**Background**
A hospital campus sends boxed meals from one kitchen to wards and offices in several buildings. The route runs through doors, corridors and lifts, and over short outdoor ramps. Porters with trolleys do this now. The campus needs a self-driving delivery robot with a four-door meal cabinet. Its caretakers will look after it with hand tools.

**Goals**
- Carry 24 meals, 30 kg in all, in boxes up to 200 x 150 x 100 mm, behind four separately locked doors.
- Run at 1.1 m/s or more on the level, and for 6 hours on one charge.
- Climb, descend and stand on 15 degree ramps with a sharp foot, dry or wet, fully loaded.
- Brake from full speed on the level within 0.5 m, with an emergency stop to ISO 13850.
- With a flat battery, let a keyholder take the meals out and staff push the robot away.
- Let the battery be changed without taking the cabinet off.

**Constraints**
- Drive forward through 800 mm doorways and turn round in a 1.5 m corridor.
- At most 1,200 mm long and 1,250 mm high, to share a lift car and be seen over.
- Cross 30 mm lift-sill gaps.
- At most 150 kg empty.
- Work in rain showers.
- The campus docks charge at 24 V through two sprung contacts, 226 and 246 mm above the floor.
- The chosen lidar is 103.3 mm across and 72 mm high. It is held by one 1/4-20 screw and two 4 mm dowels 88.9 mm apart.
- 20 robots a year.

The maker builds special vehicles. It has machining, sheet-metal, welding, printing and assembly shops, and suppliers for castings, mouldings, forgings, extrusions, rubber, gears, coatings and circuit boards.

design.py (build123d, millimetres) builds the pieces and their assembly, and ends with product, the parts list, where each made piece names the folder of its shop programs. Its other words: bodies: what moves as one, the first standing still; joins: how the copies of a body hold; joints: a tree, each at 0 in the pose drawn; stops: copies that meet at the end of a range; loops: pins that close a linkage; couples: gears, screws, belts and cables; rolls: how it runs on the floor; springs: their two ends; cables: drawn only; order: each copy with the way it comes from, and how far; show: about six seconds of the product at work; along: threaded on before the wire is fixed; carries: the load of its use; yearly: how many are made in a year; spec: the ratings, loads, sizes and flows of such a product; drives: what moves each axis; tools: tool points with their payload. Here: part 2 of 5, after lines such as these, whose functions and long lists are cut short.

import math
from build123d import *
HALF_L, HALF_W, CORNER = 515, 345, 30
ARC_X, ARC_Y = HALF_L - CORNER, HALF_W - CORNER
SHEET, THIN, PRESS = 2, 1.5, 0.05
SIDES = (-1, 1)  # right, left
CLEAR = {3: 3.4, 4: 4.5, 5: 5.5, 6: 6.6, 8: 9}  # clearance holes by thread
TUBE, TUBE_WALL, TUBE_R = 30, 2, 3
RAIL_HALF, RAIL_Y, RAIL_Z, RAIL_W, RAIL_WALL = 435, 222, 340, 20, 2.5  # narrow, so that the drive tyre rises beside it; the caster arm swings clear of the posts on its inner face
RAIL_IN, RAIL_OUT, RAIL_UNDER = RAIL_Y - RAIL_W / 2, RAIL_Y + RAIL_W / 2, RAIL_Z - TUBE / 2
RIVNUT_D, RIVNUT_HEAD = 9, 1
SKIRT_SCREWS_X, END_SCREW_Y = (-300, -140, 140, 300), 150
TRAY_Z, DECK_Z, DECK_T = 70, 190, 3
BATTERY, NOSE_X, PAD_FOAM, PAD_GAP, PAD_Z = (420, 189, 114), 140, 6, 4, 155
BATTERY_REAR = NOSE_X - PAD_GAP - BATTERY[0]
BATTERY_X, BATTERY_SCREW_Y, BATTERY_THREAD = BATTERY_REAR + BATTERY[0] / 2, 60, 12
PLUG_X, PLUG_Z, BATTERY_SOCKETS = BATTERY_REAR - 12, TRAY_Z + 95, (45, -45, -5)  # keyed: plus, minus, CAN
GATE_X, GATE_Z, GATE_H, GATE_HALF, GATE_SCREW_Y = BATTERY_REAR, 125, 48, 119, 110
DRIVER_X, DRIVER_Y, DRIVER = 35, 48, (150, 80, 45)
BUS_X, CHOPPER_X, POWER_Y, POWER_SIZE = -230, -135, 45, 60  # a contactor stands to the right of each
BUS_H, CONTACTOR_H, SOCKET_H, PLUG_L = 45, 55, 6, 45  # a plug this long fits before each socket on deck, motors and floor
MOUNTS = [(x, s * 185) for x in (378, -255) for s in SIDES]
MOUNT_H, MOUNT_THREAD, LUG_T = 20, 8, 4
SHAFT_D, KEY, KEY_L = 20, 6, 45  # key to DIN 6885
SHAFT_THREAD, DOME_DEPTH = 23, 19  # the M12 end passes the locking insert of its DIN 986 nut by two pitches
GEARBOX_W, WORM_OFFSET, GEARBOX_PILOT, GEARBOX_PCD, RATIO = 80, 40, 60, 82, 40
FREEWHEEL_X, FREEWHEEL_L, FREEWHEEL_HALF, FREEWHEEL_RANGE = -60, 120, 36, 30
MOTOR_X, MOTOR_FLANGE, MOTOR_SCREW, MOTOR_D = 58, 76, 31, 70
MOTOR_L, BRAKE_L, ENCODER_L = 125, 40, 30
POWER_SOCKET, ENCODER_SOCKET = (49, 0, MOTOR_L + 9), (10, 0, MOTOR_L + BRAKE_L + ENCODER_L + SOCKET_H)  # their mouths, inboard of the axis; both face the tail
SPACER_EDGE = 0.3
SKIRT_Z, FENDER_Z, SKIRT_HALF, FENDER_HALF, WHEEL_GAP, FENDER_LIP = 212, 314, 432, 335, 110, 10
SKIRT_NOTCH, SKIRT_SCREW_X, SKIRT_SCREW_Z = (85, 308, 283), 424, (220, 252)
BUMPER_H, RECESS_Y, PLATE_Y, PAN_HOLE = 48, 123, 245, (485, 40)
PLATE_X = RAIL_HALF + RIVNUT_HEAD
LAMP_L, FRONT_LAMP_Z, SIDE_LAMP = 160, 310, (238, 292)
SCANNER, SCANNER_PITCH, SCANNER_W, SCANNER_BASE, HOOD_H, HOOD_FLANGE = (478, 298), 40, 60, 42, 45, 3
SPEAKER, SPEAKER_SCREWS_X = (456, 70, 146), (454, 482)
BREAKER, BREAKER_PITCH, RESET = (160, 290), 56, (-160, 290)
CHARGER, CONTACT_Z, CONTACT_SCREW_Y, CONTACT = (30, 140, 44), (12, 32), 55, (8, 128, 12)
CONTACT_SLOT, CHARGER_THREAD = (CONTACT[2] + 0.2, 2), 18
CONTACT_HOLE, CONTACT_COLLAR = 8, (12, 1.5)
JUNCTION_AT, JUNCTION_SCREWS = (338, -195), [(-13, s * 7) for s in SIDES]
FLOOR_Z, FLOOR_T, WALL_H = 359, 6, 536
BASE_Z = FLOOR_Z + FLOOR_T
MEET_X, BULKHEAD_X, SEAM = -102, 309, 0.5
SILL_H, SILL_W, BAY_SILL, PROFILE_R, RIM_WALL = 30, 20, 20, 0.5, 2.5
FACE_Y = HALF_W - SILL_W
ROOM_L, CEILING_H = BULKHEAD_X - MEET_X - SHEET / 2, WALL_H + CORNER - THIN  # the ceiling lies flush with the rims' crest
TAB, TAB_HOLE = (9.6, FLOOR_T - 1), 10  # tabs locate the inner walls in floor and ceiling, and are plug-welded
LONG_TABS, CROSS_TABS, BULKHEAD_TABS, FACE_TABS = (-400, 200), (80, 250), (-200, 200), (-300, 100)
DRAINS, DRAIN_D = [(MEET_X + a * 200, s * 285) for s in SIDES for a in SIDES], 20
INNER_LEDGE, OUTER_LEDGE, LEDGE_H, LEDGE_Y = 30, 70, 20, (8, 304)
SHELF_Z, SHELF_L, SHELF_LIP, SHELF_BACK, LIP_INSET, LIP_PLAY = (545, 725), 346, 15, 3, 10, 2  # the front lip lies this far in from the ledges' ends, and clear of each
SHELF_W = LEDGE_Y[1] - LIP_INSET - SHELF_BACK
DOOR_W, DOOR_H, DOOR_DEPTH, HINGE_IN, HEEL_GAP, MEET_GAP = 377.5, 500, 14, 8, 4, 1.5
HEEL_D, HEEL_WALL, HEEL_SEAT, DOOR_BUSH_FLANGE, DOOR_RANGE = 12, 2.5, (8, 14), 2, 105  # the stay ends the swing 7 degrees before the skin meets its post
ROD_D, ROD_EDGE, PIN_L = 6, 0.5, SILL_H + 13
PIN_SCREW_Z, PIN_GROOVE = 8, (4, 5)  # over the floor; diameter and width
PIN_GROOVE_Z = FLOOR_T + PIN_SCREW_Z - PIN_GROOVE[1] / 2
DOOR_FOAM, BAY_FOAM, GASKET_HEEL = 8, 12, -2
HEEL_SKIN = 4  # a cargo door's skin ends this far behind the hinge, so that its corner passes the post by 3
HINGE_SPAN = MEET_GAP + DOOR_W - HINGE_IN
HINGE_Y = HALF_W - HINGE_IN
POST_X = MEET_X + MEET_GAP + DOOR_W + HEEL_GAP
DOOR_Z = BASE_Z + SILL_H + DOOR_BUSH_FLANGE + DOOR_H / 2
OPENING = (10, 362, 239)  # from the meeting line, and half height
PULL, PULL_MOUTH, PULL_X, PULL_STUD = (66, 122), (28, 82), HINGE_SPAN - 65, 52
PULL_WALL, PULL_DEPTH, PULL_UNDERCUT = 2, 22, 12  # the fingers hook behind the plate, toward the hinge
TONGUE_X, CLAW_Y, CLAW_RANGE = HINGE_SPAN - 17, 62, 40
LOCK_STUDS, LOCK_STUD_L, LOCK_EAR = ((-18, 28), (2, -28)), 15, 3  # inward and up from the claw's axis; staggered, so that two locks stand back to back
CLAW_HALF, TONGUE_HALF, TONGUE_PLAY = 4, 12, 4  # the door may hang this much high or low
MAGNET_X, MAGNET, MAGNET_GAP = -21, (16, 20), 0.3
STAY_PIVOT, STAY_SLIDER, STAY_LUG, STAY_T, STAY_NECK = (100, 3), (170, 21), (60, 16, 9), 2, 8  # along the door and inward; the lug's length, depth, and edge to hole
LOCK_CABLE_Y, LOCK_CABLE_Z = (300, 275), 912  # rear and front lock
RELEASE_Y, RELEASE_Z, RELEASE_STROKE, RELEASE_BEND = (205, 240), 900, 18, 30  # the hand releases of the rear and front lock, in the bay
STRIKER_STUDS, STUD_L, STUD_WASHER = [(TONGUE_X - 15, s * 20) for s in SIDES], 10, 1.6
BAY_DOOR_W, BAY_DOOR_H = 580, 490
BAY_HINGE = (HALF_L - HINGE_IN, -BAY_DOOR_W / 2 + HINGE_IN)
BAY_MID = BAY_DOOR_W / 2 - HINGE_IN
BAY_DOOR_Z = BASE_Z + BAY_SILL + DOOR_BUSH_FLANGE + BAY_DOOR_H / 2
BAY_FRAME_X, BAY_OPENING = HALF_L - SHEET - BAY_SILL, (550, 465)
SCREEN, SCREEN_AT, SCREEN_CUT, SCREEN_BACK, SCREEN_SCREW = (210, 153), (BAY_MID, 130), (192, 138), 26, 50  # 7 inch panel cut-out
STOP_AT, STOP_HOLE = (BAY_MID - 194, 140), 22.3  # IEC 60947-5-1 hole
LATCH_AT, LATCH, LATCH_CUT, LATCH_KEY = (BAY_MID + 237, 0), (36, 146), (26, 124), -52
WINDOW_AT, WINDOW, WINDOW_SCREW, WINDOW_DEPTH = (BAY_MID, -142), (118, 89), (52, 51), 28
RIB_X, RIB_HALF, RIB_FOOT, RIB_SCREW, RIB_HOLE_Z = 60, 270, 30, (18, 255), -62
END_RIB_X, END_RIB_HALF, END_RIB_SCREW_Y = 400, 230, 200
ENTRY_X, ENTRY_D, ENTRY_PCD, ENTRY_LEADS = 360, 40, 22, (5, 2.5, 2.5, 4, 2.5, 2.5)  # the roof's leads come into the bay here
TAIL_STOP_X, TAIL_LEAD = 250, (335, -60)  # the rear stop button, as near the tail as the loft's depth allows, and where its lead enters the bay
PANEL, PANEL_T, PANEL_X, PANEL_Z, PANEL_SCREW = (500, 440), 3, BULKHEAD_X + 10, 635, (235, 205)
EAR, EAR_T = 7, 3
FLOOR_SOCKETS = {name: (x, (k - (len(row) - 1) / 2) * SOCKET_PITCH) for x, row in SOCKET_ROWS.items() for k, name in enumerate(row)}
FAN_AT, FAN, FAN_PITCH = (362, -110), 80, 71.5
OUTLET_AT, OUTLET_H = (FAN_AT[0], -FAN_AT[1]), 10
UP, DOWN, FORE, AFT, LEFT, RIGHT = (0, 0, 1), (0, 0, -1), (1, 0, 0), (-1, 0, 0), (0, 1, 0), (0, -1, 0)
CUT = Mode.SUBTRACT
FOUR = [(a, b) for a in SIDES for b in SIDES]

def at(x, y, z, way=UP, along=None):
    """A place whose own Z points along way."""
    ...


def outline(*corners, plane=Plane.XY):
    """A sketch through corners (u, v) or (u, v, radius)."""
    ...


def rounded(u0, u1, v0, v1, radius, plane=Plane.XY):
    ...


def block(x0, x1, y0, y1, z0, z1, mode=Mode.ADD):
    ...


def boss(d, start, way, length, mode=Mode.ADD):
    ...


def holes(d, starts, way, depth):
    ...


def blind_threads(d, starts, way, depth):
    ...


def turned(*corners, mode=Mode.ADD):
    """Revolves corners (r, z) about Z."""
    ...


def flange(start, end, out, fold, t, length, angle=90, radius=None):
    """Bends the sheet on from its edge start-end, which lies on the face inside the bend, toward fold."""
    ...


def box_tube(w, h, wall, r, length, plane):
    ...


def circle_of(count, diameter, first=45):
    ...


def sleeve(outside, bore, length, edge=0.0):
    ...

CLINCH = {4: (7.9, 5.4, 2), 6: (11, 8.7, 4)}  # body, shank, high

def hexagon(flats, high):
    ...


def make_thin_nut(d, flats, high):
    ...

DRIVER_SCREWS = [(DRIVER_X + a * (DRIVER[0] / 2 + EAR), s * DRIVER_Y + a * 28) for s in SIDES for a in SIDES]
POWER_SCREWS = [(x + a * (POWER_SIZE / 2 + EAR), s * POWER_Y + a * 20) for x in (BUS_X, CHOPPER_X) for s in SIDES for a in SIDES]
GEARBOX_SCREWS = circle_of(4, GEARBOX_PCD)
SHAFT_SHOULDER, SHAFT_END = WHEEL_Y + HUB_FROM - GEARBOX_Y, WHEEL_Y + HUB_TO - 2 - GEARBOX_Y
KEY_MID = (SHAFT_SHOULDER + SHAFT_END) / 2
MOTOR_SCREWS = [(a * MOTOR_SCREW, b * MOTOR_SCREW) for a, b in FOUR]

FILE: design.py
def make_gearbox_case():
    half, square = GEARBOX_W / 2, MOTOR_FLANGE / 2
    with BuildPart() as part:
        boss(100, (0, -half, 0), LEFT, GEARBOX_W)
        boss(GEARBOX_PILOT, (0, -half - 3, 0), LEFT, GEARBOX_W + 6)
        boss(56, (-48, 0, WORM_OFFSET), FORE, 48 + MOTOR_X)
        boss(26, (FREEWHEEL_X, -FREEWHEEL_HALF, 0), LEFT, 2 * FREEWHEEL_HALF)
        holes(10.1, [(FREEWHEEL_X, -FREEWHEEL_HALF, 0)], LEFT, 2 * FREEWHEEL_HALF)
        extrude(rounded(-square, square, WORM_OFFSET - square, WORM_OFFSET + square, 6, Plane.YZ.offset(MOTOR_X)), 12, dir=AFT)
        holes(47, [(0, -half - 3, 0)], LEFT, GEARBOX_W + 6)
        holes(66, [(0, -15, 0)], LEFT, 30)
        holes(24, [(-28, 0, WORM_OFFSET)], FORE, 28 + MOTOR_X)
        holes(12.1, [(-43, 0, WORM_OFFSET)], FORE, 20)
        holes(50, [(MOTOR_X, 0, WORM_OFFSET)], AFT, 3.5)
        for s in SIDES:
            holes(8, [(u, s * half, v) for u, v in GEARBOX_SCREWS], (0, -s, 0), 16)
        holes(5, [(MOTOR_X, u, WORM_OFFSET + v) for u, v in MOTOR_SCREWS], AFT, 11)
    return part.part


def make_freewheel_lever():
    """Pressed down, it draws the dog clutch between worm wheel and output shaft, and stays in its detent.
    Its grip stands behind the tyre, below the skirt."""
    inner = FREEWHEEL_HALF + 0.2
    with BuildPart() as part:
        boss(10, (0, 0, -inner), UP, 2 * inner)
        boss(14, (0, 0, -inner), DOWN, 2)
        extrude(rounded(-FREEWHEEL_L - 8, 8, -8, 8, 7, Plane.XY.offset(inner)), 4)
        boss(16, (-FREEWHEEL_L, 0, inner), UP, 28)
    return part.part


def make_gearbox_output():  # worm wheel on its shaft
    r = SHAFT_D / 2 - 0.01
    with BuildPart() as part:
        turned((0, -35), (12.5, -35), (12.5, -22), (15, -22), (15, -11), (29.5, -11), (29.5, 11), (15, 11), (15, 22), (12.5, 22), (12.5, SHAFT_SHOULDER), (r, SHAFT_SHOULDER),
               (r, SHAFT_END - 1), (r - 1, SHAFT_END), (6, SHAFT_END), (6, SHAFT_END + SHAFT_THREAD - 1), (5, SHAFT_END + SHAFT_THREAD), (0, SHAFT_END + SHAFT_THREAD))
        block(SHAFT_D / 2 - 3.5, SHAFT_D, -KEY / 2, KEY / 2, KEY_MID - KEY_L / 2, KEY_MID + KEY_L / 2, CUT)
    return part.part


def make_output_seal():  # lip seal 25 x 47 x 7
    with BuildPart() as part:
        turned((23.8, 0), (23.8, 7), (15, 7), (11.7, 2), (11.7, 1), (14, 1), (16, 5.5), (21.5, 5.5), (21.5, 0))
    return part.part


def make_key():
    with BuildPart() as part:
        Box(KEY, KEY, KEY_L)
    return part.part


def make_gearbox_worm():  # origin on the motor face
    with BuildPart() as part:
        turned((0, -MOTOR_X - 42), (6, -MOTOR_X - 42), (6, -MOTOR_X - 27.95), (10, -MOTOR_X - 27.95), (10, -32), (11.95, -32), (11.95, -4), (0, -4))
        holes(14.04, [(0, 0, -4)], DOWN, 24)
        block(5.52, 8, -5, 5, -28, -4)
    return part.part


def make_motor_stator():
    """One angled socket serves motor, brake and freewheel switch. Its plug lies along the motor, in the drive arm's throat, and so swings 17 clear of the keel plate."""
    square, (out, _, mouth) = MOTOR_FLANGE / 2, POWER_SOCKET
    with BuildPart() as part:
        extrude(rounded(-square, square, -square, square, 6), 8)
        boss(49.95, (0, 0, -3), UP, 3)
        boss(MOTOR_D, (0, 0, 0), UP, MOTOR_L)
        boss(16, (0, 0, mouth - 20), FORE, out)
        boss(20, POWER_SOCKET, DOWN, 30)
        holes(39, [(0, 0, 18)], UP, MOTOR_L - 36)
        holes(14.1, [(0, 0, -3)], UP, MOTOR_L + 3)
        holes(CLEAR[5], [(u, v, 0) for u, v in MOTOR_SCREWS], UP, 8)
    return part.part


def make_motor_rotor():  # with its brake disc and code disc
    with BuildPart() as part:
        boss(14, (0, 0, -26), UP, 26 + MOTOR_L + BRAKE_L + 14)
        boss(38, (0, 0, 18.3), UP, MOTOR_L - 36.6)
        boss(54, (0, 0, MOTOR_L + 4), UP, 5)
        boss(36, (0, 0, MOTOR_L + BRAKE_L + 12), UP, 2)
        block(5.5, 8, -7, 7, -26, -3.5, CUT)
    return part.part


def make_motor_brake():
    with BuildPart() as part:
        turned((28, 0), (MOTOR_D / 2, 0), (MOTOR_D / 2, BRAKE_L, 2), (7.5, BRAKE_L), (7.5, 9.3), (28, 9.3))
    return part.part


def make_motor_encoder():
    with BuildPart() as part:
        turned((20, 0), (25, 0), (25, ENCODER_L, 3), (0, ENCODER_L), (0, 20), (20, 20))
        boss(12, (ENCODER_SOCKET[0], 0, ENCODER_L), UP, SOCKET_H)
    return part.part


# ---------------------------------------------------------------- Skirts and bumpers
def make_skirt(side):
    """Origin on the outer face, at the lower edge. The right skirt is the left one mirrored."""
    top, (n0, n1, notch) = FENDER_Z - SKIRT_Z, SKIRT_NOTCH
    bend, ear, inner = top - 2 * SHEET, top - SHEET, RAIL_OUT + RIVNUT_HEAD - HALF_W
    relief = [(FENDER_HALF + SHEET, ear), (FENDER_HALF + SHEET, bend - 3, 0.9), (FENDER_HALF, bend - 3, 0.9), (FENDER_HALF, bend)]
    with BuildPart() as part:
        extrude(outline((-SKIRT_HALF, 0), (n0, 0, 10), (n0, notch - SKIRT_Z, 8), (n1, notch - SKIRT_Z, 12), (n1, 0, 14), (SKIRT_HALF, 0), (SKIRT_HALF, ear, CORNER), *relief,
                        *[(-x, *rest) for x, *rest in relief[::-1]], (-SKIRT_HALF, ear, CORNER), plane=Plane.XZ), SHEET, dir=RIGHT)
        flange((-FENDER_HALF, -SHEET, bend), (FENDER_HALF, -SHEET, bend), UP, RIGHT, SHEET, -inner - 4 * SHEET)
        block(-WHEEL_GAP, WHEEL_GAP, -FENDER_LIP, inner, top - SHEET, top, CUT)
        for s in SIDES:
            flange((s * WHEEL_GAP, inner + 2 * SHEET, top), (s * FENDER_HALF, inner + 2 * SHEET, top), RIGHT, UP, SHEET, 38)
        holes(CLEAR[6], [(x, inner, RAIL_Z - SKIRT_Z) for x in SKIRT_SCREWS_X], LEFT, SHEET)
        holes(CLEAR[4], [(s * SKIRT_SCREW_X, 0, z - SKIRT_Z) for s in SIDES for z in SKIRT_SCREW_Z], RIGHT, SHEET)
        holes(8.5, [(SIDE_LAMP[0] - back, SIDE_LAMP[1] - HALF_W, top) for back in (0, 42)], DOWN, SHEET)
        if side < 0:
            mirror(about=Plane.XZ, mode=Mode.REPLACE)
    return part.part


def make_end_plate(front):
    """Origin on the frame's face, at the bumper's lower edge. Its foot is the floor of the bumper's recess."""
    top, neck, z = RAIL_Z + TUBE / 2 - SKIRT_Z, RECESS_Y - 0.2, lambda height: height - SKIRT_Z
    half = [(neck, 2 * SHEET), (neck, 12, 2), (PLATE_Y, 12, 3), (PLATE_Y, top, 3)]
    with BuildPart() as part:
        extrude(outline(*half, *[(-y, *rest) for y, *rest in half[::-1]], plane=Plane.YZ), SHEET, dir=FORE)
        flange((SHEET, -neck, 2 * SHEET), (SHEET, neck, 2 * SHEET), DOWN, FORE, SHEET, HALF_L - PLATE_X - 2 * SHEET)
        holes(CLEAR[6], [(0, s * END_SCREW_Y, z(RAIL_Z)) for s in SIDES], FORE, SHEET)
        holes(CLEAR[6], [(PAN_HOLE[0] - PLATE_X, s * PAN_HOLE[1], 0) for s in SIDES], UP, SHEET)
        if front:
            holes(8.5, [(0, 0, z(FRONT_LAMP_Z))], FORE, SHEET)
            holes(CLEAR[5], [(x - PLATE_X, SPEAKER[1], 0) for x in SPEAKER_SCREWS_X], UP, SHEET)
        else:  # breaker, reset button and charging leads
            holes(STOP_HOLE, [(0, -RESET[0], z(RESET[1]))], FORE, SHEET)
            extrude(rounded(-BREAKER[0] - 16, -BREAKER[0] + 16, z(BREAKER[1]) - 10, z(BREAKER[1]) + 10, 3, Plane.YZ), SHEET, dir=FORE, mode=CUT)
            holes(CLEAR[5], [(0, s * BREAKER_PITCH / 2 - BREAKER[0], z(BREAKER[1])) for s in SIDES], FORE, SHEET)
            holes(10, [(0, CONTACT_SCREW_Y, SHEET + height) for height in CONTACT_Z], FORE, SHEET)
    return part.part


def make_bumper_fascia():
    """Origin at the centre of the corner's radius, half way up."""
    half, start, r = (BUMPER_H - SHEET) / 2, RECESS_Y + 2 * SHEET - ARC_Y, CORNER - SHEET
    with BuildPart() as part:
        block(r, CORNER, start, 0, -half, half)
        flange((r, 0, -half), (r, 0, half), LEFT, AFT, SHEET, ARC_X - SKIRT_HALF - SEAM, radius=r)
        flange((r, start, -half), (r, start, half), RIGHT, AFT, SHEET, HALF_L - PLATE_X - 3 * SHEET)
    return part.part


SCANNER_SCREWS = circle_of(2, SCANNER_PITCH)


def make_bumper_top(scanner):
    """Origin at the centre of the corner's radius. The notch clears the caster's head tube."""
    back, inner, wing = PLATE_X + SHEET - ARC_X, RECESS_Y - ARC_Y, SKIRT_HALF + SEAM - ARC_X
    with BuildPart() as part:
        extrude(outline((back, inner), (CORNER, inner, 4), (CORNER, CORNER, CORNER), (wing, CORNER), (wing, 8), (back + 10, 8, 4), (back + 10, -48, 4), (back, -48)), SHEET / 2, both=True)
        if scanner:
            holes(CLEAR[3], [(SCANNER[0] - ARC_X + u, SCANNER[1] - ARC_Y + v, -SHEET / 2) for u, v in SCANNER_SCREWS], UP, SHEET)
    return part.part


def make_skirt_lug():
    half = (SKIRT_SCREW_Z[1] - SKIRT_SCREW_Z[0]) / 2
    with BuildPart() as part:
        extrude(rounded(-8, 45, -half - 5.5, half + 5.5, 2), LUG_T / 2, both=True)
        holes(4, [(0, s * half, -LUG_T / 2) for s in SIDES], UP, LUG_T)
    return part.part


def lamp_head(head):
    beside, out, tilt = head
    return Pos(0, beside, out) * Rot(-tilt, 0, 0)


def make_lamp_housing(head):
    """Finned zone lamp; origin under its foot."""
    half, place, stations = LAMP_L / 2, lamp_head(head), range(-72, 73, 9)
    tilt_z = max((place * Pos(0, 0, -34)).position.Z - 4, 11)
    with BuildPart() as part:
        extrude(place * rounded(-half, half, -22, 22, 6), -9)
        extrude(place * outline((-half + 4, -8), (half - 4, -8), (half - 20, -24, 30), (0, -34, 200), (20 - half, -24, 30), plane=Plane.XZ), 14, both=True)
        blades = [place * outline((-21.5, -8), (21.5, -8), (17, -depth, 13), (-17, -depth, 13), plane=Plane.YZ.offset(x)) for x in stations for depth in [46 - 22 * (x / half) ** 2]]
        extrude(Sketch(blades), 1.6, both=True)
        block(-13, 13, -11, 11, 0, tilt_z + 10)
        for way in (FORE, AFT):  # cheeks of the foot, and the bolt that sets the tilt
            boss(20, (0, 0, tilt_z), way, 15)
            with BuildSketch(Plane(at(0, 0, tilt_z, way))):
                RegularPolygon(5, 6, major_radius=False)
            extrude(amount=19)
        boss(8, (0, 0, 0), DOWN, 22)
    return part.part


def make_lamp_lens():
    with BuildPart() as part:
        extrude(rounded(-LAMP_L / 2 + 3, LAMP_L / 2 - 3, -20, 20, 5), 3)
        extrude(outline((-17, 3), (17, 3), (15, 18, 11), (-15, 18, 11), plane=Plane.YZ), LAMP_L / 2 - 10, both=True)
    return part.part


HOOD_SCREWS = circle_of(4, 62)


def make_scanner_base():
    """2D laser scanner, 60 x 60 x 87; it looks along +Y."""
    with BuildPart() as part:
        Box(SCANNER_W, SCANNER_W, SCANNER_BASE, align=(Align.CENTER, Align.CENTER, Align.MIN))
        chamfer(part.edges().filter_by(Axis.Z), 8)
        for s in SIDES:
            block(-17, 17, s * 29, s * 30, 22, 34, CUT)
        for x in (-12, 0, 12):
            boss(4, (x, 29, 28), LEFT, 1)  # status lamps
        for u, v in HOOD_SCREWS:
            boss(3, (u, v, SCANNER_BASE), UP, HOOD_FLANGE)
            boss(5.5, (u, v, SCANNER_BASE + HOOD_FLANGE), UP, 2.5)  # the hood's screws
        extrude(rounded(-5, 5, SCANNER_W / 2 - 5, SCANNER_W / 2 + 8, 4), 1.5)
        boss(6, (0, SCANNER_W / 2 + 4, 1.5), UP, 2.5)  # earthing screw on its tab
        holes(3, [(0, s * SCANNER_PITCH / 2, 0) for s in SIDES], UP, 7)
        boss(12, (0, -29, 14), RIGHT, 9)
    return part.part


def make_scanner_hood():
    with BuildPart() as part:
        Box(SCANNER_W, SCANNER_W, HOOD_FLANGE, align=(Align.CENTER, Align.CENTER, Align.MIN))
        chamfer(part.edges().filter_by(Axis.Z), 8)
        turned((0, 0), (27, 0), (27, HOOD_FLANGE), (21, HOOD_H, 3), (0, HOOD_H))
        holes(CLEAR[3], [(u, v, 0) for u, v in HOOD_SCREWS], UP, HOOD_FLANGE)
    return part.part


def make_speaker():
    """Origin on its axis, where the driver joins the horn; it sounds toward -Z, and its foot is toward +Y."""
    foot, spots = SKIRT_Z - SPEAKER[2], [x - SPEAKER[0] for x in SPEAKER_SCREWS_X]
    with BuildPart() as part:
        turned((0, 46), (19, 46, 2), (19, 0), (41, 0, 6), (37, -92), (34, -92), (12, -15), (0, -15))
        block(-10, 10, foot - 12, foot, spots[0] - 9, spots[1] + 8)
        block(-10, 10, 30, foot, spots[0] - 9, -3)
        holes(5, [(0, foot, z) for z in spots], RIGHT, 10)
    return part.part


JUNCTION_H = 82


def make_junction_box():
    """Origin on the lug's underside; two M12 plugs face forward."""
    with BuildPart() as part:
        block(-19, 7, -14, 14, -4, 0)
        block(-7, 7, -14, 14, -JUNCTION_H, 0)
        for z in (-58, -73):
            boss(14, (7, -6, z), FORE, 30)
            boss(9, (37, -6, z), FORE, 12)
        holes(CLEAR[4], [(u, v, 0) for u, v in JUNCTION_SCREWS], DOWN, 4)
    return part.part


# ---------------------------------------------------------------- Supply
BATTERY_INSERTS = [(-BATTERY[0] / 2, s * BATTERY_SCREW_Y, GATE_Z - TRAY_Z - SHEET) for s in SIDES]


def make_battery():
    length, width, high = BATTERY
    with BuildPart() as part:
        Box(length, width, high, align=(Align.CENTER, Align.CENTER, Align.MIN))
        fillet(part.edges(), 4)
        block(-length / 2 - 6, -length / 2, -60, 60, 82, 104)
        for y in BATTERY_SOCKETS:
            boss(16, (-length / 2, y, PLUG_Z - TRAY_Z - SHEET), AFT, BATTERY_REAR - PLUG_X)
        holes(6, BATTERY_INSERTS, FORE, BATTERY_THREAD)
    return part.part


def eared_case(w, h, depth, spots):
    """A case on a base plate that stands out at both ends, with screw holes at spots."""
    block(-w / 2, w / 2, -h / 2, h / 2, 0, depth)
    extrude(rounded(-w / 2 - 2 * EAR, w / 2 + 2 * EAR, -h / 2, h / 2, 3), EAR_T)
    holes(CLEAR[4], [(x, y, 0) for x, y in spots], UP, EAR_T)


SIDE_SOCKET_Z, SOCKET_STEP, DRIVER_SOCKET_X = 25, 24, 60
POWER_PLUGS = [(a * 18, b * 18) for a, b in FOUR]


def make_motor_driver():
    """Coded sockets: on top, the supply at the rear and CAN, safety and CAN in front; in the front face, the motor between two for the encoder."""
    w, h, depth = DRIVER
    with BuildPart() as part:
        eared_case(w, h, depth, [(x - DRIVER_X, y + DRIVER_Y) for x, y in DRIVER_SCREWS[:2]])
        with Locations(*[(x, 0, depth) for x in range(-40, 41, 10)]):
            Box(5, h, 12, mode=CUT)
        boss(18, (-DRIVER_SOCKET_X, 0, depth), UP, SOCKET_H)
        for k, d in ((-1, 12), (0, 18), (1, 12)):
            boss(12, (DRIVER_SOCKET_X, k * SOCKET_STEP, depth), UP, SOCKET_H)
            boss(d, (w / 2, k * SOCKET_STEP, SIDE_SOCKET_Z), FORE, SOCKET_H / 2)
    return part.part


def make_power_unit(high, inlets=()):
    """Four coded sockets on top, where a hand reaches them, and the battery's inlets in the rear face."""
    with BuildPart() as part:
        eared_case(POWER_SIZE, POWER_SIZE, high, [(x - BUS_X, y + POWER_Y) for x, y in POWER_SCREWS[:2]])
        chamfer(part.edges().group_by(Axis.Z)[-1], 3)
        for u, v in POWER_PLUGS:
            boss(14, (u, v, high), UP, SOCKET_H)
        for y in inlets:
            boss(14, (-POWER_SIZE / 2, y, SIDE_SOCKET_Z), AFT, SOCKET_H / 2)
    return part.part


BUS_INLETS = (17, -17)  # plus, minus


def make_reset_button():
    with BuildPart() as part:
        turned((0, -26), (9.5, -26), (9.5, -12), (11, -12), (11, 0), (14.5, 0), (14.5, 6, 1), (10, 6), (10, 8, 1), (0, 8))
    return part.part


def make_breaker():
    with BuildPart() as part:
        extrude(rounded(-37, 37, -24, 24, 5), -32)
        block(-12, 12, -5, 5, 0, 14)
        holes(5, [(s * BREAKER_PITCH / 2, 0, 0) for s in SIDES], DOWN, 10)
    return part.part


def make_charging_block():
    """Origin under its middle; the contacts face +X."""
    deep, wide, high = CHARGER
    with BuildPart() as part:
        Box(deep, wide, high, align=(Align.CENTER, Align.CENTER, Align.MIN))
        for z in CONTACT_Z:
            block(deep / 2 - CONTACT_SLOT[1], deep / 2, -wide / 2, wide / 2, z - CONTACT_SLOT[0] / 2, z + CONTACT_SLOT[0] / 2, CUT)
        holes(CONTACT_HOLE, [(-deep / 2, s * CONTACT_SCREW_Y, z) for s in SIDES for z in CONTACT_Z], FORE, deep)
        blind_threads(6, [(0, s * PAN_HOLE[1], 0) for s in SIDES], UP, CHARGER_THREAD)
    return part.part


SLEEVE_L, SLEEVE_R = CHARGER[0] - CONTACT_SLOT[1] + 0.1, CONTACT_HOLE / 2 - 0.05
CONTACT_SLEEVE = [(SLEEVE_R - SPACER_EDGE, 0), (SLEEVE_R, -SPACER_EDGE), (SLEEVE_R, -SLEEVE_L), (CONTACT_COLLAR[0] / 2, -SLEEVE_L)]
SLEEVE_FOOT = -SLEEVE_L - CONTACT_COLLAR[1]


def make_contact_sleeve():
    """Carries the current and the screw's force from the lead's lug to the contact; the block only locates it."""
    with BuildPart() as part:
        turned((CLEAR[4] / 2, 0), *CONTACT_SLEEVE, (CONTACT_COLLAR[0] / 2, SLEEVE_FOOT), (CLEAR[4] / 2, SLEEVE_FOOT))
    return part.part


def make_charging_contact():
    with BuildPart() as part:
        Box(*CONTACT)
        holes(4, [(-CONTACT[0] / 2, s * CONTACT_SCREW_Y, 0) for s in SIDES], FORE, CONTACT[0])
    return part.part


# ---------------------------------------------------------------- Cabinet; its walls have their origin on the floor's top, in the middle
HINGES = [(MEET_X + a * HINGE_SPAN, s * HINGE_Y) for s in SIDES for a in SIDES]
FAN_HOLES = [(a * FAN_PITCH / 2, b * FAN_PITCH / 2) for a, b in FOUR]
FAN_SCREWS, OUTLET_SCREWS = ([(x + u, y + v) for u, v in FAN_HOLES] for x, y in (FAN_AT, OUTLET_AT))
ROD_HOLE, SILL_L = ROD_D + 0.2, POST_X + ARC_X
SILL_ROD_Y, BAY_ROD_X = HINGE_Y - FACE_Y - SILL_W / 2, BAY_HINGE[0] - BAY_FRAME_X - BAY_SILL / 2
WALL_TABS = [(x, 0) for x in LONG_TABS] + [(MEET_X, s * y) for s in SIDES for y in CROSS_TABS] + [(BULKHEAD_X + SHEET / 2, y) for y in BULKHEAD_TABS]


def tabs(places):
    """Corners of the tabs along a wall's lower edge, and back along its upper edge."""
    half, depth = TAB[0] / 2, TAB[1]
    foot = [corner for u in places for corner in ((u - half, 0), (u - half, -depth), (u + half, -depth), (u + half, 0))]
    return foot, [(u, CEILING_H + THIN * (v < 0)) for u, v in foot[::-1]]


def make_floor():
    with BuildPart() as part:
        extrude(rounded(-HALF_L, HALF_L, -HALF_W, HALF_W, CORNER), FLOOR_T, dir=DOWN)
        holes(8, [(x, y, 0) for x, y in MOUNTS], DOWN, FLOOR_T)  # M8
        holes(ROD_HOLE, [(x, y, 0) for x, y in HINGES + [BAY_HINGE]], DOWN, FLOOR_T)  # the hinge pins end flush in these
        holes(TAB_HOLE, [(x, y, 0) for x, y in WALL_TABS + [(x, s * (FACE_Y - SHEET / 2)) for x in FACE_TABS for s in SIDES]], DOWN, FLOOR_T)
        holes(DRAIN_D, [(x, y, 0) for x, y in DRAINS], DOWN, FLOOR_T)
        holes(16, [(x, y, 0) for x, y in FLOOR_SOCKETS.values()], DOWN, FLOOR_T)  # M16 x 1.5
        holes(4, [(x, y, 0) for x, y in FAN_SCREWS + OUTLET_SCREWS], DOWN, FLOOR_T)
        with BuildSketch():  # air inlet under the fan, and outlet
            with Locations(FAN_AT, OUTLET_AT):
                with GridLocations(0, 14, 1, 5):
                    SlotOverall(56, 7)
        extrude(amount=-FLOOR_T, mode=CUT)
    return part.part


def make_rear_wall():
    x, r = SHEET - HALF_L, CORNER - SHEET
    with BuildPart() as part:
        block(-HALF_L, x, -ARC_Y, ARC_Y, 0, WALL_H)
        for s in SIDES:
            flange((x, s * ARC_Y, 0), (x, s * ARC_Y, WALL_H), (0, s, 0), FORE, SHEET, 0, radius=r)
    return part.part


def make_front_cowl():
    x, r, half = HALF_L - SHEET, CORNER - SHEET, BAY_DOOR_W / 2 + HEEL_GAP
    with BuildPart() as part:
        block(x, HALF_L, -ARC_Y, ARC_Y, 0, WALL_H)
        for s in SIDES:
            flange((x, s * ARC_Y, 0), (x, s * ARC_Y, WALL_H), (0, s, 0), AFT, SHEET, ARC_X - POST_X - SILL_H, radius=r)
        extrude(rounded(-half, half, BAY_SILL, WALL_H - BAY_SILL, 1, Plane.YZ.offset(x)), SHEET, dir=FORE, mode=CUT)
    return part.part


def make_face_frame():
    near, far, half = OPENING
    mid, rear, front = DOOR_Z - BASE_Z, 4 - HALF_L, BULKHEAD_X + SHEET
    with BuildPart() as part:
        extrude(outline((rear, 0), *tabs(FACE_TABS)[0], (front, 0), (front, WALL_H), (rear, WALL_H), plane=Plane.XZ), SHEET / 2, both=True)
        holes(CLINCH[4][1], [(x, -SHEET / 2, PIN_SCREW_Z) for x, _ in HINGES[:2]], LEFT, SHEET)
        for s in SIDES:
            extrude(rounded(MEET_X + s * near, MEET_X + s * far, mid - half, mid + half, 8, Plane.XZ), SHEET, both=True, mode=CUT)
    return part.part


def make_bay_frame():
    w, h = BAY_OPENING
    mid, half = BAY_DOOR_Z - BASE_Z, ARC_Y + math.sqrt((CORNER - SHEET) ** 2 - (BAY_FRAME_X - ARC_X) ** 2)  # out to the cowl's corners
    with BuildPart() as part:
        block(-SHEET, 0, -half, half, 0, WALL_H)
        extrude(rounded(-w / 2, w / 2, mid - h / 2, mid + h / 2, 8, Plane.YZ), SHEET, dir=AFT, mode=CUT)
        holes(CLINCH[4][1], [(0, BAY_HINGE[1], PIN_SCREW_Z)], AFT, SHEET)
    return part.part


def make_long_partition():
    (foot, head), rear = tabs(LONG_TABS), SHEET - HALF_L
    with BuildPart() as part:
        extrude(outline((rear, 0), *foot, (BULKHEAD_X, 0), (BULKHEAD_X, CEILING_H), *head, (-ARC_X, CEILING_H), (-ARC_X, WALL_H), (rear, WALL_H), plane=Plane.XZ), THIN / 2, both=True)
    return part.part


UNDER_RIM = [(FACE_Y - SHEET, 0), (FACE_Y - SHEET, WALL_H), (ARC_Y, WALL_H), (ARC_Y, CEILING_H)]
PARTITION_GROMMETS = [(LOCK_CABLE_Y[0], LOCK_CABLE_Z), (RELEASE_Y[0], RELEASE_Z)]


def make_cross_partition():
    """Its outer edge butts on the face frame, so its studs set each lock's distance from the gasket."""
    foot, head = tabs(CROSS_TABS)
    with BuildPart() as part:
        extrude(outline((THIN / 2, 0), *foot, *UNDER_RIM, *head, (THIN / 2, CEILING_H), plane=Plane.YZ), SHEET / 2, both=True)
        holes(5, [(-SHEET / 2, HINGE_Y - CLAW_Y - u, DOOR_Z - BASE_Z + s * v) for u, v in LOCK_STUDS for s in SIDES], FORE, SHEET)
        holes(16, [(-SHEET / 2, y, z - BASE_Z) for y, z in PARTITION_GROMMETS], FORE, SHEET)
    return part.part


PANEL_SCREWS = [(a * PANEL_SCREW[0], PANEL_Z + b * PANEL_SCREW[1]) for a, b in FOUR]


def make_bulkhead():
    foot, head = tabs(BULKHEAD_TABS)
    with BuildPart() as part:
        extrude(outline(*foot, *UNDER_RIM, *head, *[(-y, z) for y, z in UNDER_RIM[::-1]], plane=Plane.YZ), SHEET, dir=FORE)
        holes(7.1, [(0, y, z - BASE_Z) for y, z in PANEL_SCREWS], FORE, SHEET)
        holes(16, [(0, s * y, LOCK_CABLE_Z - BASE_Z) for s in SIDES for y in LOCK_CABLE_Y], FORE, SHEET)
        holes(10.5, [(0, s * y, RELEASE_Z - BASE_Z) for s in SIDES for y in RELEASE_Y], FORE, SHEET)
    return part.part


LEDGE_L, LEDGE_GAP = LEDGE_Y[1] - LEDGE_Y[0], ROOM_L - INNER_LEDGE - OUTER_LEDGE


def make_ledge(reach):
    """An extruded angle along X; its leg along +Y carries the shelf."""
    with BuildPart() as part:
        extrude(outline((0, 0), (reach, 0), (reach, SHEET), (SHEET, SHEET), (SHEET, LEDGE_H), (0, LEDGE_H), plane=Plane.YZ), LEDGE_L / 2, both=True)
    return part.part


def make_shelf():
    """Lifts out through the door. Its back lip hooks behind the ledges, and its front lip lies between them; origin on its top, at the back."""
    back, front, leg = 2 * THIN, SHELF_W - 2 * THIN, SHELF_LIP - 2 * THIN
    with BuildPart() as part:
        block(-SHELF_L / 2, SHELF_L / 2, back, front, -THIN, 0)
        for half, y, out in ((SHELF_L / 2, back, RIGHT), (LEDGE_GAP / 2 - LIP_PLAY, front, LEFT)):
            flange((-half, y, -THIN), (half, y, -THIN), out, DOWN, THIN, leg)
    return part.part


ROOF_SCREWS = [(a * x, b * y) for x, y in ((RIB_X - RIB_SCREW[0], RIB_SCREW[1]), (END_RIB_X + SHEET + RIB_SCREW[0], END_RIB_SCREW_Y)) for a in (1, -1) for b in SIDES]

def make_ceiling():
    """Welded tight to all four rims, it shuts rooms and bay against the rain; what gets under the roof runs off over the rims."""
    with BuildPart() as part:
        block(-ARC_X, ARC_X, -ARC_Y, ARC_Y, 0, THIN)
        holes(8, [(x, y, 0) for x, y in ROOF_SCREWS], UP, THIN)
        holes(TAB_HOLE, [(x, y, 0) for x, y in WALL_TABS], UP, THIN)
        holes(ENTRY_D, [(ENTRY_X, 0, 0)], UP, THIN)
        holes(16, [(*TAIL_LEAD, 0)], UP, THIN)
    return part.part


def make_side_sill():
    with BuildPart() as part:
        box_tube(SILL_W, SILL_H, SHEET, PROFILE_R, SILL_L, Plane.YZ)
        holes(ROD_HOLE, [(s * HINGE_SPAN, SILL_ROD_Y, -SILL_H / 2) for s in SIDES], UP, SILL_H)
        holes(CLEAR[5], [(s * HINGE_SPAN, -SILL_W / 2, PIN_SCREW_Z - SILL_H / 2) for s in SIDES], LEFT, SHEET)
    return part.part


def make_door_post():
    with BuildPart() as part:
        box_tube(SILL_H, SILL_W, SHEET, PROFILE_R, WALL_H, Plane.XY)
    return part.part


def make_bay_sill():
    with BuildPart() as part:
        box_tube(BAY_SILL, BAY_SILL, SHEET, PROFILE_R, 2 * ARC_Y, Plane.XZ)
        holes(ROD_HOLE, [(BAY_ROD_X, BAY_HINGE[1], -BAY_SILL / 2)], UP, BAY_SILL)
        holes(CLEAR[5], [(-BAY_SILL / 2, BAY_HINGE[1], PIN_SCREW_Z - BAY_SILL / 2)], FORE, SHEET)
    return part.part


def make_top_rim(half, rods=()):
    """Quarter-round hollow profile along X; origin at the centre of its radius."""
    with BuildPart() as part:
        with BuildSketch(Plane.YZ):
            Circle(CORNER)
            Rectangle(CORNER, CORNER, align=Align.MIN, mode=Mode.INTERSECT)
        extrude(amount=half, both=True)
        with BuildSketch(Plane.YZ):
            Circle(CORNER - RIM_WALL)
            with Locations((RIM_WALL, RIM_WALL)):
                Rectangle(CORNER, CORNER, align=Align.MIN, mode=Mode.INTERSECT)
        extrude(amount=half, both=True, mode=CUT)
        if rods:
            holes(ROD_HOLE, [(s * x, CORNER - HINGE_IN, 0) for x in rods for s in SIDES], UP, RIM_WALL)
    return part.part


def make_side_rim():
    return make_top_rim(ARC_X, [x for x, _ in HINGES[:2]])


def make_end_rim():
    return make_top_rim(ARC_Y)


def make_corner_cap():  # printed, painted and glued into the coated cabinet, as the brake can't form a ball corner
    with BuildPart() as part:
        Sphere(CORNER, rotation=(0, 0, 180))
        Box(CORNER + 1, CORNER + 1, CORNER + 1, align=Align.MIN, mode=Mode.INTERSECT)
    return part.part


# ---------------------------------------------------------------- Doors; origin on the hinge axis at half height, +X to the free edge, -Y outside
SKIN_OUT, SKIN_IN = -HINGE_IN, SHEET - HINGE_IN


def door_pan(width, height, heel=HINGE_IN):  # the corners are welded shut and dressed, but drawn open
    """Folded at three edges; the heel tube stiffens the fourth, and is welded lying against the skin and the flanges' ends."""
    x0, x1, z, leg = -heel, width - HINGE_IN - 2 * SHEET, height / 2 - 2 * SHEET, DOOR_DEPTH - 2 * SHEET
    start = HEEL_D / 2 + 0.1
    block(x0, x1, SKIN_OUT, SKIN_IN, -z, z)
    flange((x1, SKIN_IN, -z), (x1, SKIN_IN, z), FORE, LEFT, SHEET, leg)
    for s in SIDES:
        flange((start, SKIN_IN, s * z), (x1, SKIN_IN, s * z), (0, 0, s), LEFT, SHEET, leg)


def skin_window(x, z, w, h, radius):
    extrude(rounded(x - w / 2, x + w / 2, z - h / 2, z + h / 2, radius, Plane.XZ.offset(-SKIN_OUT)), SHEET, dir=LEFT, mode=CUT)


PULL_CUP = (PULL_MOUTH[0] + PULL_UNDERCUT + 2 * PULL_WALL, PULL_MOUTH[1] + 2 * PULL_WALL)
CUP_X = PULL_X - PULL_UNDERCUT / 2


def make_cargo_door():
    with BuildPart() as part:
        door_pan(DOOR_W, DOOR_H, HEEL_SKIN)
        skin_window(CUP_X, 0, PULL_CUP[0] + 0.6, PULL_CUP[1] + 0.6, 3)
        holes(CLEAR[4], [(PULL_X, SKIN_OUT, s * PULL_STUD) for s in SIDES], LEFT, SHEET)
    return part.part


WINDOW_SCREWS = [(a * WINDOW_SCREW[0], b * WINDOW_SCREW[1]) for a, b in FOUR]


def make_service_door():
    with BuildPart() as part:
        door_pan(BAY_DOOR_W, BAY_DOOR_H)
        skin_window(*SCREEN_AT, *SCREEN_CUT, 1)
        skin_window(*WINDOW_AT, *WINDOW, 1)
        skin_window(*LATCH_AT, LATCH_CUT[0] + 0.5, LATCH_CUT[1] + 0.5, 2)
        holes(STOP_HOLE, [(STOP_AT[0], SKIN_OUT, STOP_AT[1])], LEFT, SHEET)
        holes(CLEAR[3], [(WINDOW_AT[0] + u, SKIN_OUT, WINDOW_AT[1] + v) for u, v in WINDOW_SCREWS], LEFT, SHEET)
    return part.part


def make_heel_tube(length):
    with BuildPart() as part:
        add(sleeve(HEEL_D, HEEL_D - 2 * HEEL_WALL, length))
        for z, way in ((0, UP), (length, DOWN)):
            holes(HEEL_SEAT[0], [(0, 0, z)], way, HEEL_SEAT[1])
    return part.part


def make_hinge_rod(length):
    """Stands on the hinge pin."""
    return sleeve(ROD_D, 0, length, ROD_EDGE)


def make_hinge_pin():
    """A screw from inside the room holds it by its groove, so only an open door can be unhinged."""
    (groove, wide), low = PIN_GROOVE, PIN_GROOVE_Z
    with BuildPart() as part:
        add(sleeve(ROD_D, 0, FLOOR_T + PIN_L, ROD_EDGE))
        turned((groove / 2, low), (ROD_D, low), (ROD_D, low + wide), (groove / 2, low + wide), mode=CUT)
    return part.part


def make_stay_lug():
    """Origin under its hole; the edge toward -Y is welded."""
    length, depth, edge = STAY_LUG
    with BuildPart() as part:
        extrude(outline((-length / 2, -edge), (length / 2, -edge), (length / 2, 3 - edge), (10, depth - edge, 6), (-10, depth - edge, 6), (-length / 2, 3 - edge)), LUG_T, dir=UP)
        holes(5, [(0, 0, 0)], UP, LUG_T)
    return part.part


STAY_SHUT, STAY_OPEN = ((Vector(STAY_SLIDER) - Vector(STAY_PIVOT).rotate(Axis.Z, -angle)).length for angle in (0, DOOR_RANGE))
STAY_FLANGE = 2.1
STAY_H = STAY_T + 2 * STAY_FLANGE


def make_stay_arm():
    """The end of its slot stops the door, 71 from the hinge."""
    r = STAY_NECK / 2 + 0.1
    with BuildPart() as part:
        extrude(rounded(-7.5, STAY_OPEN + 12, -7.5, 7.5, 7), -STAY_T)
        extrude(rounded(STAY_SHUT - 8, STAY_OPEN + STAY_NECK / 2, -r, r, STAY_NECK / 2), -STAY_T, mode=CUT)
        holes(2 * r, [(0, 0, 0)], DOWN, STAY_T)
    return part.part


def make_stay_block():  # its sprung flanges brake the arm; the spring isn't drawn
    bore, neck = CLEAR[5] / 2, STAY_NECK / 2
    with BuildPart() as part:
        turned((bore, 0), (7, 0), (7, -STAY_FLANGE), (neck, -STAY_FLANGE), (neck, STAY_FLANGE - STAY_H), (7, STAY_FLANGE - STAY_H), (7, -STAY_H), (bore, -STAY_H))
    return part.part


def make_gasket(x0, x1, half, inner, thickness):
    with BuildPart() as part:
        extrude(rounded(x0, x1, -half, half, 2), thickness)
        extrude(rounded(*inner, 8), thickness, mode=CUT)
    return part.part


def make_door_gasket():
    near, far, half = OPENING
    return make_gasket(GASKET_HEEL, HINGE_SPAN - 0.2, DOOR_H / 2 + 1.5, (HINGE_SPAN - far, HINGE_SPAN - near, -half - 1, half + 1), DOOR_FOAM)


def make_bay_gasket():
    w, h = BAY_OPENING
    return make_gasket(GASKET_HEEL, BAY_DOOR_W - HINGE_IN + 2, BAY_DOOR_H / 2 + 1, (BAY_MID - w / 2, BAY_MID + w / 2, -h / 2 - 1, h / 2 + 1), BAY_FOAM)


def make_door_pull():
    """Origin on the door's face; +Z is outside."""
    (w, h), (wide, high), floor = PULL, PULL_MOUTH, PULL_WALL - PULL_DEPTH
    near, far = -wide / 2 - PULL_UNDERCUT, wide / 2
    with BuildPart() as part:
        extrude(rounded(-w / 2, w / 2, -h / 2, h / 2, 2), PULL_WALL)
        extrude(rounded(-far, far, -high / 2, high / 2, 4), PULL_WALL, mode=CUT)
        chamfer(part.edges().group_by(Axis.Z)[-1], 1)
        extrude(rounded(near - PULL_WALL, far + PULL_WALL, -PULL_CUP[1] / 2, PULL_CUP[1] / 2, 3), -PULL_DEPTH)
        extrude(outline((near, 0), (near, floor, 8), (far, floor, 12), (far, 0), plane=Plane.XZ), high / 2, both=True, mode=CUT)
        for s in SIDES:
            boss(4, (0, s * PULL_STUD, 0), DOWN, 11)
    return part.part


def make_striker():  # backs the pull and reaches into the lock
    x, half, face = TONGUE_X - SHEET / 2 - SHEET, TONGUE_HALF, SKIN_IN + SHEET
    side = [(x, half), (x - 2, half, 0.9), (x - 2, 27, 3), (PULL_X + 24, 61, 4), (PULL_X - 24 - PULL_UNDERCUT, 61, 4)]
    with BuildPart() as part:
        extrude(outline(*side, *[(u, -v, *r) for u, v, *r in side[::-1]], plane=Plane.XZ.offset(-SKIN_IN)), SHEET, dir=LEFT)
        flange((x, face, -half), (x, face, half), FORE, LEFT, SHEET, CLAW_Y - 18 - face - SHEET)
        block(x, x + 2 * SHEET, CLAW_Y - 32, CLAW_Y - 24, -CLAW_HALF - TONGUE_PLAY, CLAW_HALF + TONGUE_PLAY, CUT)
        extrude(rounded(CUP_X - PULL_CUP[0] / 2 - 0.5, CUP_X + PULL_CUP[0] / 2 + 0.5, -PULL_CUP[1] / 2 - 0.5, PULL_CUP[1] / 2 + 0.5, 3, Plane.XZ.offset(-SKIN_IN)), SHEET, dir=LEFT, mode=CUT)
        holes(CLEAR[4], [(PULL_X, SKIN_IN, s * PULL_STUD) for s in SIDES], LEFT, SHEET)
        holes(6, [(u, SKIN_IN, v) for u, v in STRIKER_STUDS], LEFT, SHEET)
    return part.part


LOCK_WALL = HINGE_SPAN - SHEET / 2 - TONGUE_X
RELEASE_FERRULE = (LOCK_WALL - 6, -34, 26)
MAGNET_FOOT = SKIN_IN + SHEET + MAGNET_GAP + MAGNET[1] - CLAW_Y


def make_lock_case():  # origin on the claw's axis
    """It fits either way up, with a ferrule for the release cable on each side. The cable uncouples the motor and turns the claw open."""
    mouth, room, ((u0, v0), (u1, v1)) = 18 - CLAW_Y, TONGUE_HALF + TONGUE_PLAY, LOCK_STUDS
    with BuildPart() as part:
        block(-35, LOCK_WALL, mouth, 18, -room - 4, room + 4)
        extrude(rounded(u0 - 8, u1 + 8, v1 - 8, v0 + 8, 4, Plane.YZ.offset(LOCK_WALL)), LOCK_EAR, dir=AFT)
        boss(7, RELEASE_FERRULE, DOWN, 2 * RELEASE_FERRULE[2])
        boss(MAGNET[0], (MAGNET_X, mouth, 0), RIGHT, mouth - MAGNET_FOOT)
        block(-5, 6.5, mouth, -15, -room, room, CUT)
        block(-32, 12, -33, 10, -CLAW_HALF - 0.5, CLAW_HALF + 0.5, CUT)
        holes(6.1, [(0, 0, -12.2)], UP, 24.4)
        holes(4, [(MAGNET_X, MAGNET_FOOT, 0)], LEFT, 8)
        holes(5.2, [(LOCK_WALL, u, v) for u, v in LOCK_STUDS], AFT, LOCK_EAR)
    return part.part


RELEASE_THREAD, RELEASE_FLOOR, RELEASE_COLLAR, RELEASE_TAIL = 12, -28, 4, -38


def make_release_barrel():  # origin on the bulkhead's face, in the bay
    stop = RELEASE_FLOOR + RELEASE_COLLAR + RELEASE_STROKE
    with BuildPart() as part:
        hexagon(14, 4)
        turned((0, 0), (5, 0), (5, -RELEASE_THREAD), (4.2, -RELEASE_THREAD), (4.2, RELEASE_FLOOR - 2), (3, RELEASE_FLOOR - 3), (3, RELEASE_TAIL), (0, RELEASE_TAIL))
        holes(4.1, [(0, 0, stop)], UP, 4 - stop)
        holes(6.1, [(0, 0, stop)], DOWN, stop - RELEASE_FLOOR)
    return part.part


def make_release_knob():  # its collar ends the stroke, and the lock's spring draws it back
    collar = RELEASE_FLOOR + RELEASE_COLLAR
    with BuildPart() as part:
        turned((0, RELEASE_FLOOR), (3, RELEASE_FLOOR), (3, collar), (2, collar), (2, 12), (4, 12), (4, 20, 2), (10, 20, 2), (10, 27, 3), (0, 27))
    return part.part


def make_door_magnet():  # holds the striker, and so the shut door, until the claw has turned
    with BuildPart() as part:
        boss(MAGNET[0], (0, 0, 0), UP, MAGNET[1])
        boss(4, (0, 0, 0), DOWN, 6)
    return part.part


def make_lock_claw():
    ray = lambda a, r=45: circle_of(1, 2 * r, a)[0]
    with BuildPart() as part:
        with BuildSketch() as claw:
            Circle(30)
            Polygon((0, 0), ray(210), ray(250), ray(292), align=None, mode=Mode.INTERSECT)
        with BuildSketch() as throat:
            Circle(24.3)
            Polygon((0, 0), ray(273, 24.3), ray(294, 29), align=None)  # ramp that draws the door onto its gasket
            Polygon((0, 0), ray(226), ray(300), align=None, mode=Mode.INTERSECT)
        extrude(claw.sketch, CLAW_HALF, both=True)
        extrude(throat.sketch, CLAW_HALF, both=True, mode=CUT)
        Cylinder(8, 2 * CLAW_HALF)
        Cylinder(3, 24)
    return part.part


# The fittings of the service door have their origin on its face; +Z is outside, +Y up.
SCREEN_DEPTH = SCREEN_BACK - SKIN_OUT
DISPLAY = (155, 88)


def make_screen_case():
    (w, h), (cw, ch) = SCREEN, SCREEN_CUT
    with BuildPart() as part:
        extrude(rounded(-w / 2, w / 2, -h / 2, h / 2, 4), 6)
        chamfer(part.edges().group_by(Axis.Z)[-1], 1.5)
        extrude(rounded(0.5 - cw / 2, cw / 2 - 0.5, 0.5 - ch / 2, ch / 2 - 0.5, 2), -SCREEN_DEPTH)
        block(-DISPLAY[0] / 2, DISPLAY[0] / 2, -DISPLAY[1] / 2, DISPLAY[1] / 2, 3, 6, CUT)
        holes(4, [(s * SCREEN_SCREW, 0, -SCREEN_DEPTH) for s in SIDES], UP, 9)
    return part.part


def make_screen_glass():
    with BuildPart() as part:
        Box(*DISPLAY, 1.5, align=(Align.CENTER, Align.CENTER, Align.MIN))
    return part.part


def make_screen_strap():  # draws the screen's bezel onto the door
    flat, half = SCREEN_CUT[0] / 2 + 2, 20
    with BuildPart() as part:
        block(-flat, flat, -half, half, -SHEET, 0)
        for s in SIDES:
            flange((s * flat, -half, 0), (s * flat, half, 0), (s, 0, 0), UP, SHEET, SCREEN_DEPTH - 2 * SHEET)
        holes(CLEAR[4], [(s * SCREEN_SCREW, 0, 0) for s in SIDES], DOWN, SHEET)
    return part.part


GUARD_FLOOR = 3


def make_stop_guard():
    with BuildPart() as part:
        extrude(rounded(-22, 22, -37, 37, 14), 44)
        extrude(rounded(-30, 30, -23, 23, 3, Plane.XY.offset(11)), 40, mode=CUT)
        extrude(rounded(-18.5, 18.5, -33.5, 33.5, 11, Plane.XY.offset(GUARD_FLOOR)), 50, mode=CUT)
        for s in SIDES:
            extrude(outline((s * 22, 22), (s * 22, 44), (s * 9, 44), plane=Plane.XZ), 40, both=True, mode=CUT)
        block(-4, 4, -38, -30, GUARD_FLOOR, 11, CUT)  # lets the rain out
        holes(STOP_HOLE, [(0, 0, 0)], UP, GUARD_FLOOR)
    return part.part


def make_stop_button():
    """40 mm mushroom head, M22 barrel with two normally closed contacts inside."""
    with BuildPart() as part:
        turned((0, -40), (9.5, -40), (9.5, -16), (11, -16), (11, GUARD_FLOOR), (14.5, GUARD_FLOOR), (14.5, 11), (10, 11), (10, 15), (20, 17), (20, 24, 2.5), (0, 26))
    return part.part


def make_stop_nut():
    return make_thin_nut(22, 28, 6)


LATCH_BACK = 22


def make_latch_body():
    (w, h), (cw, ch) = LATCH, LATCH_CUT
    with BuildPart() as part:
        extrude(rounded(-w / 2, w / 2, -h / 2, h / 2, 7), 4)
        chamfer(part.edges().group_by(Axis.Z)[-1], 1.5)
        extrude(rounded(-cw / 2, cw / 2, -ch / 2, ch / 2, 2), -LATCH_BACK)
        extrude(rounded(-11.5, 11.5, -36.5, 50.5, 2, Plane.XY.offset(4)), -2, mode=CUT)
        extrude(rounded(-10.5, 10.5, -35.5, 49.5, 2, Plane.XY.offset(2)), 4)  # handle, 2 proud of the bezel
        with Locations(*[(0, y, 6) for y in range(-32, -16, 4)]):
            Box(21, 1.2, 1.2, mode=CUT)
        boss(12, (0, 60, 4), UP, 1.5)
        holes(14.1, [(0, LATCH_KEY, 4)], DOWN, LATCH_BACK + 4)
        holes(19.5, [(0, LATCH_KEY, 4)], DOWN, 2)
        holes(4, [(0, y, -LATCH_BACK) for y in LATCH_SCREWS_Y], UP, 9)
    return part.part


LATCH_SCREWS_Y = (0, 44)


def make_latch_strap():  # draws the latch onto the door
    flat, (y0, y1) = LATCH_CUT[0] / 2 + 1, LATCH_SCREWS_Y
    with BuildPart() as part:
        block(-flat, flat, y0 - 10, y1 + 10, -SHEET, 0)
        for s in SIDES:
            flange((s * flat, y0 - 10, 0), (s * flat, y1 + 10, 0), (s, 0, 0), UP, SHEET, LATCH_BACK - 2 * SHEET)
        holes(CLEAR[4], [(0, y, 0) for y in LATCH_SCREWS_Y], DOWN, SHEET)
    return part.part


CAM_Z, CAM_T, CAM_SQUARE = BAY_FRAME_X - SHEET - HALF_L - 0.1, 4, 8


def make_latch_barrel():
    """Key cylinder; its square end takes the cam."""
    with BuildPart() as part:
        turned((0, CAM_Z), (9.5, CAM_Z), (9.5, -LATCH_BACK - 0.1), (7, -LATCH_BACK - 0.1), (7, 2.1), (9.5, 2.1), (9.5, 6, 1), (0, 6))
        block(-CAM_SQUARE / 2, CAM_SQUARE / 2, -CAM_SQUARE / 2, CAM_SQUARE / 2, CAM_Z - CAM_T + 0.2, CAM_Z)
        block(-0.8, 0.8, -5, 5, 3, 6, CUT)
        holes(5, [(0, 0, CAM_Z - CAM_T)], UP, 11)
    return part.part


def make_latch_cam():  # reaches behind the bay's frame
    half = CAM_SQUARE / 2 + 0.05
    with BuildPart() as part:
        extrude(outline((-10, -10, 6), (47, -10, 6), (47, 10), (-10, 10, 6)), CAM_T, dir=DOWN)
        flange((24, 10, -CAM_T), (47, 10, -CAM_T), LEFT, DOWN, CAM_T, 9, 25)  # lip that draws the door onto its gasket
        block(-half, half, -half, half, -CAM_T, 0, CUT)
    return part.part
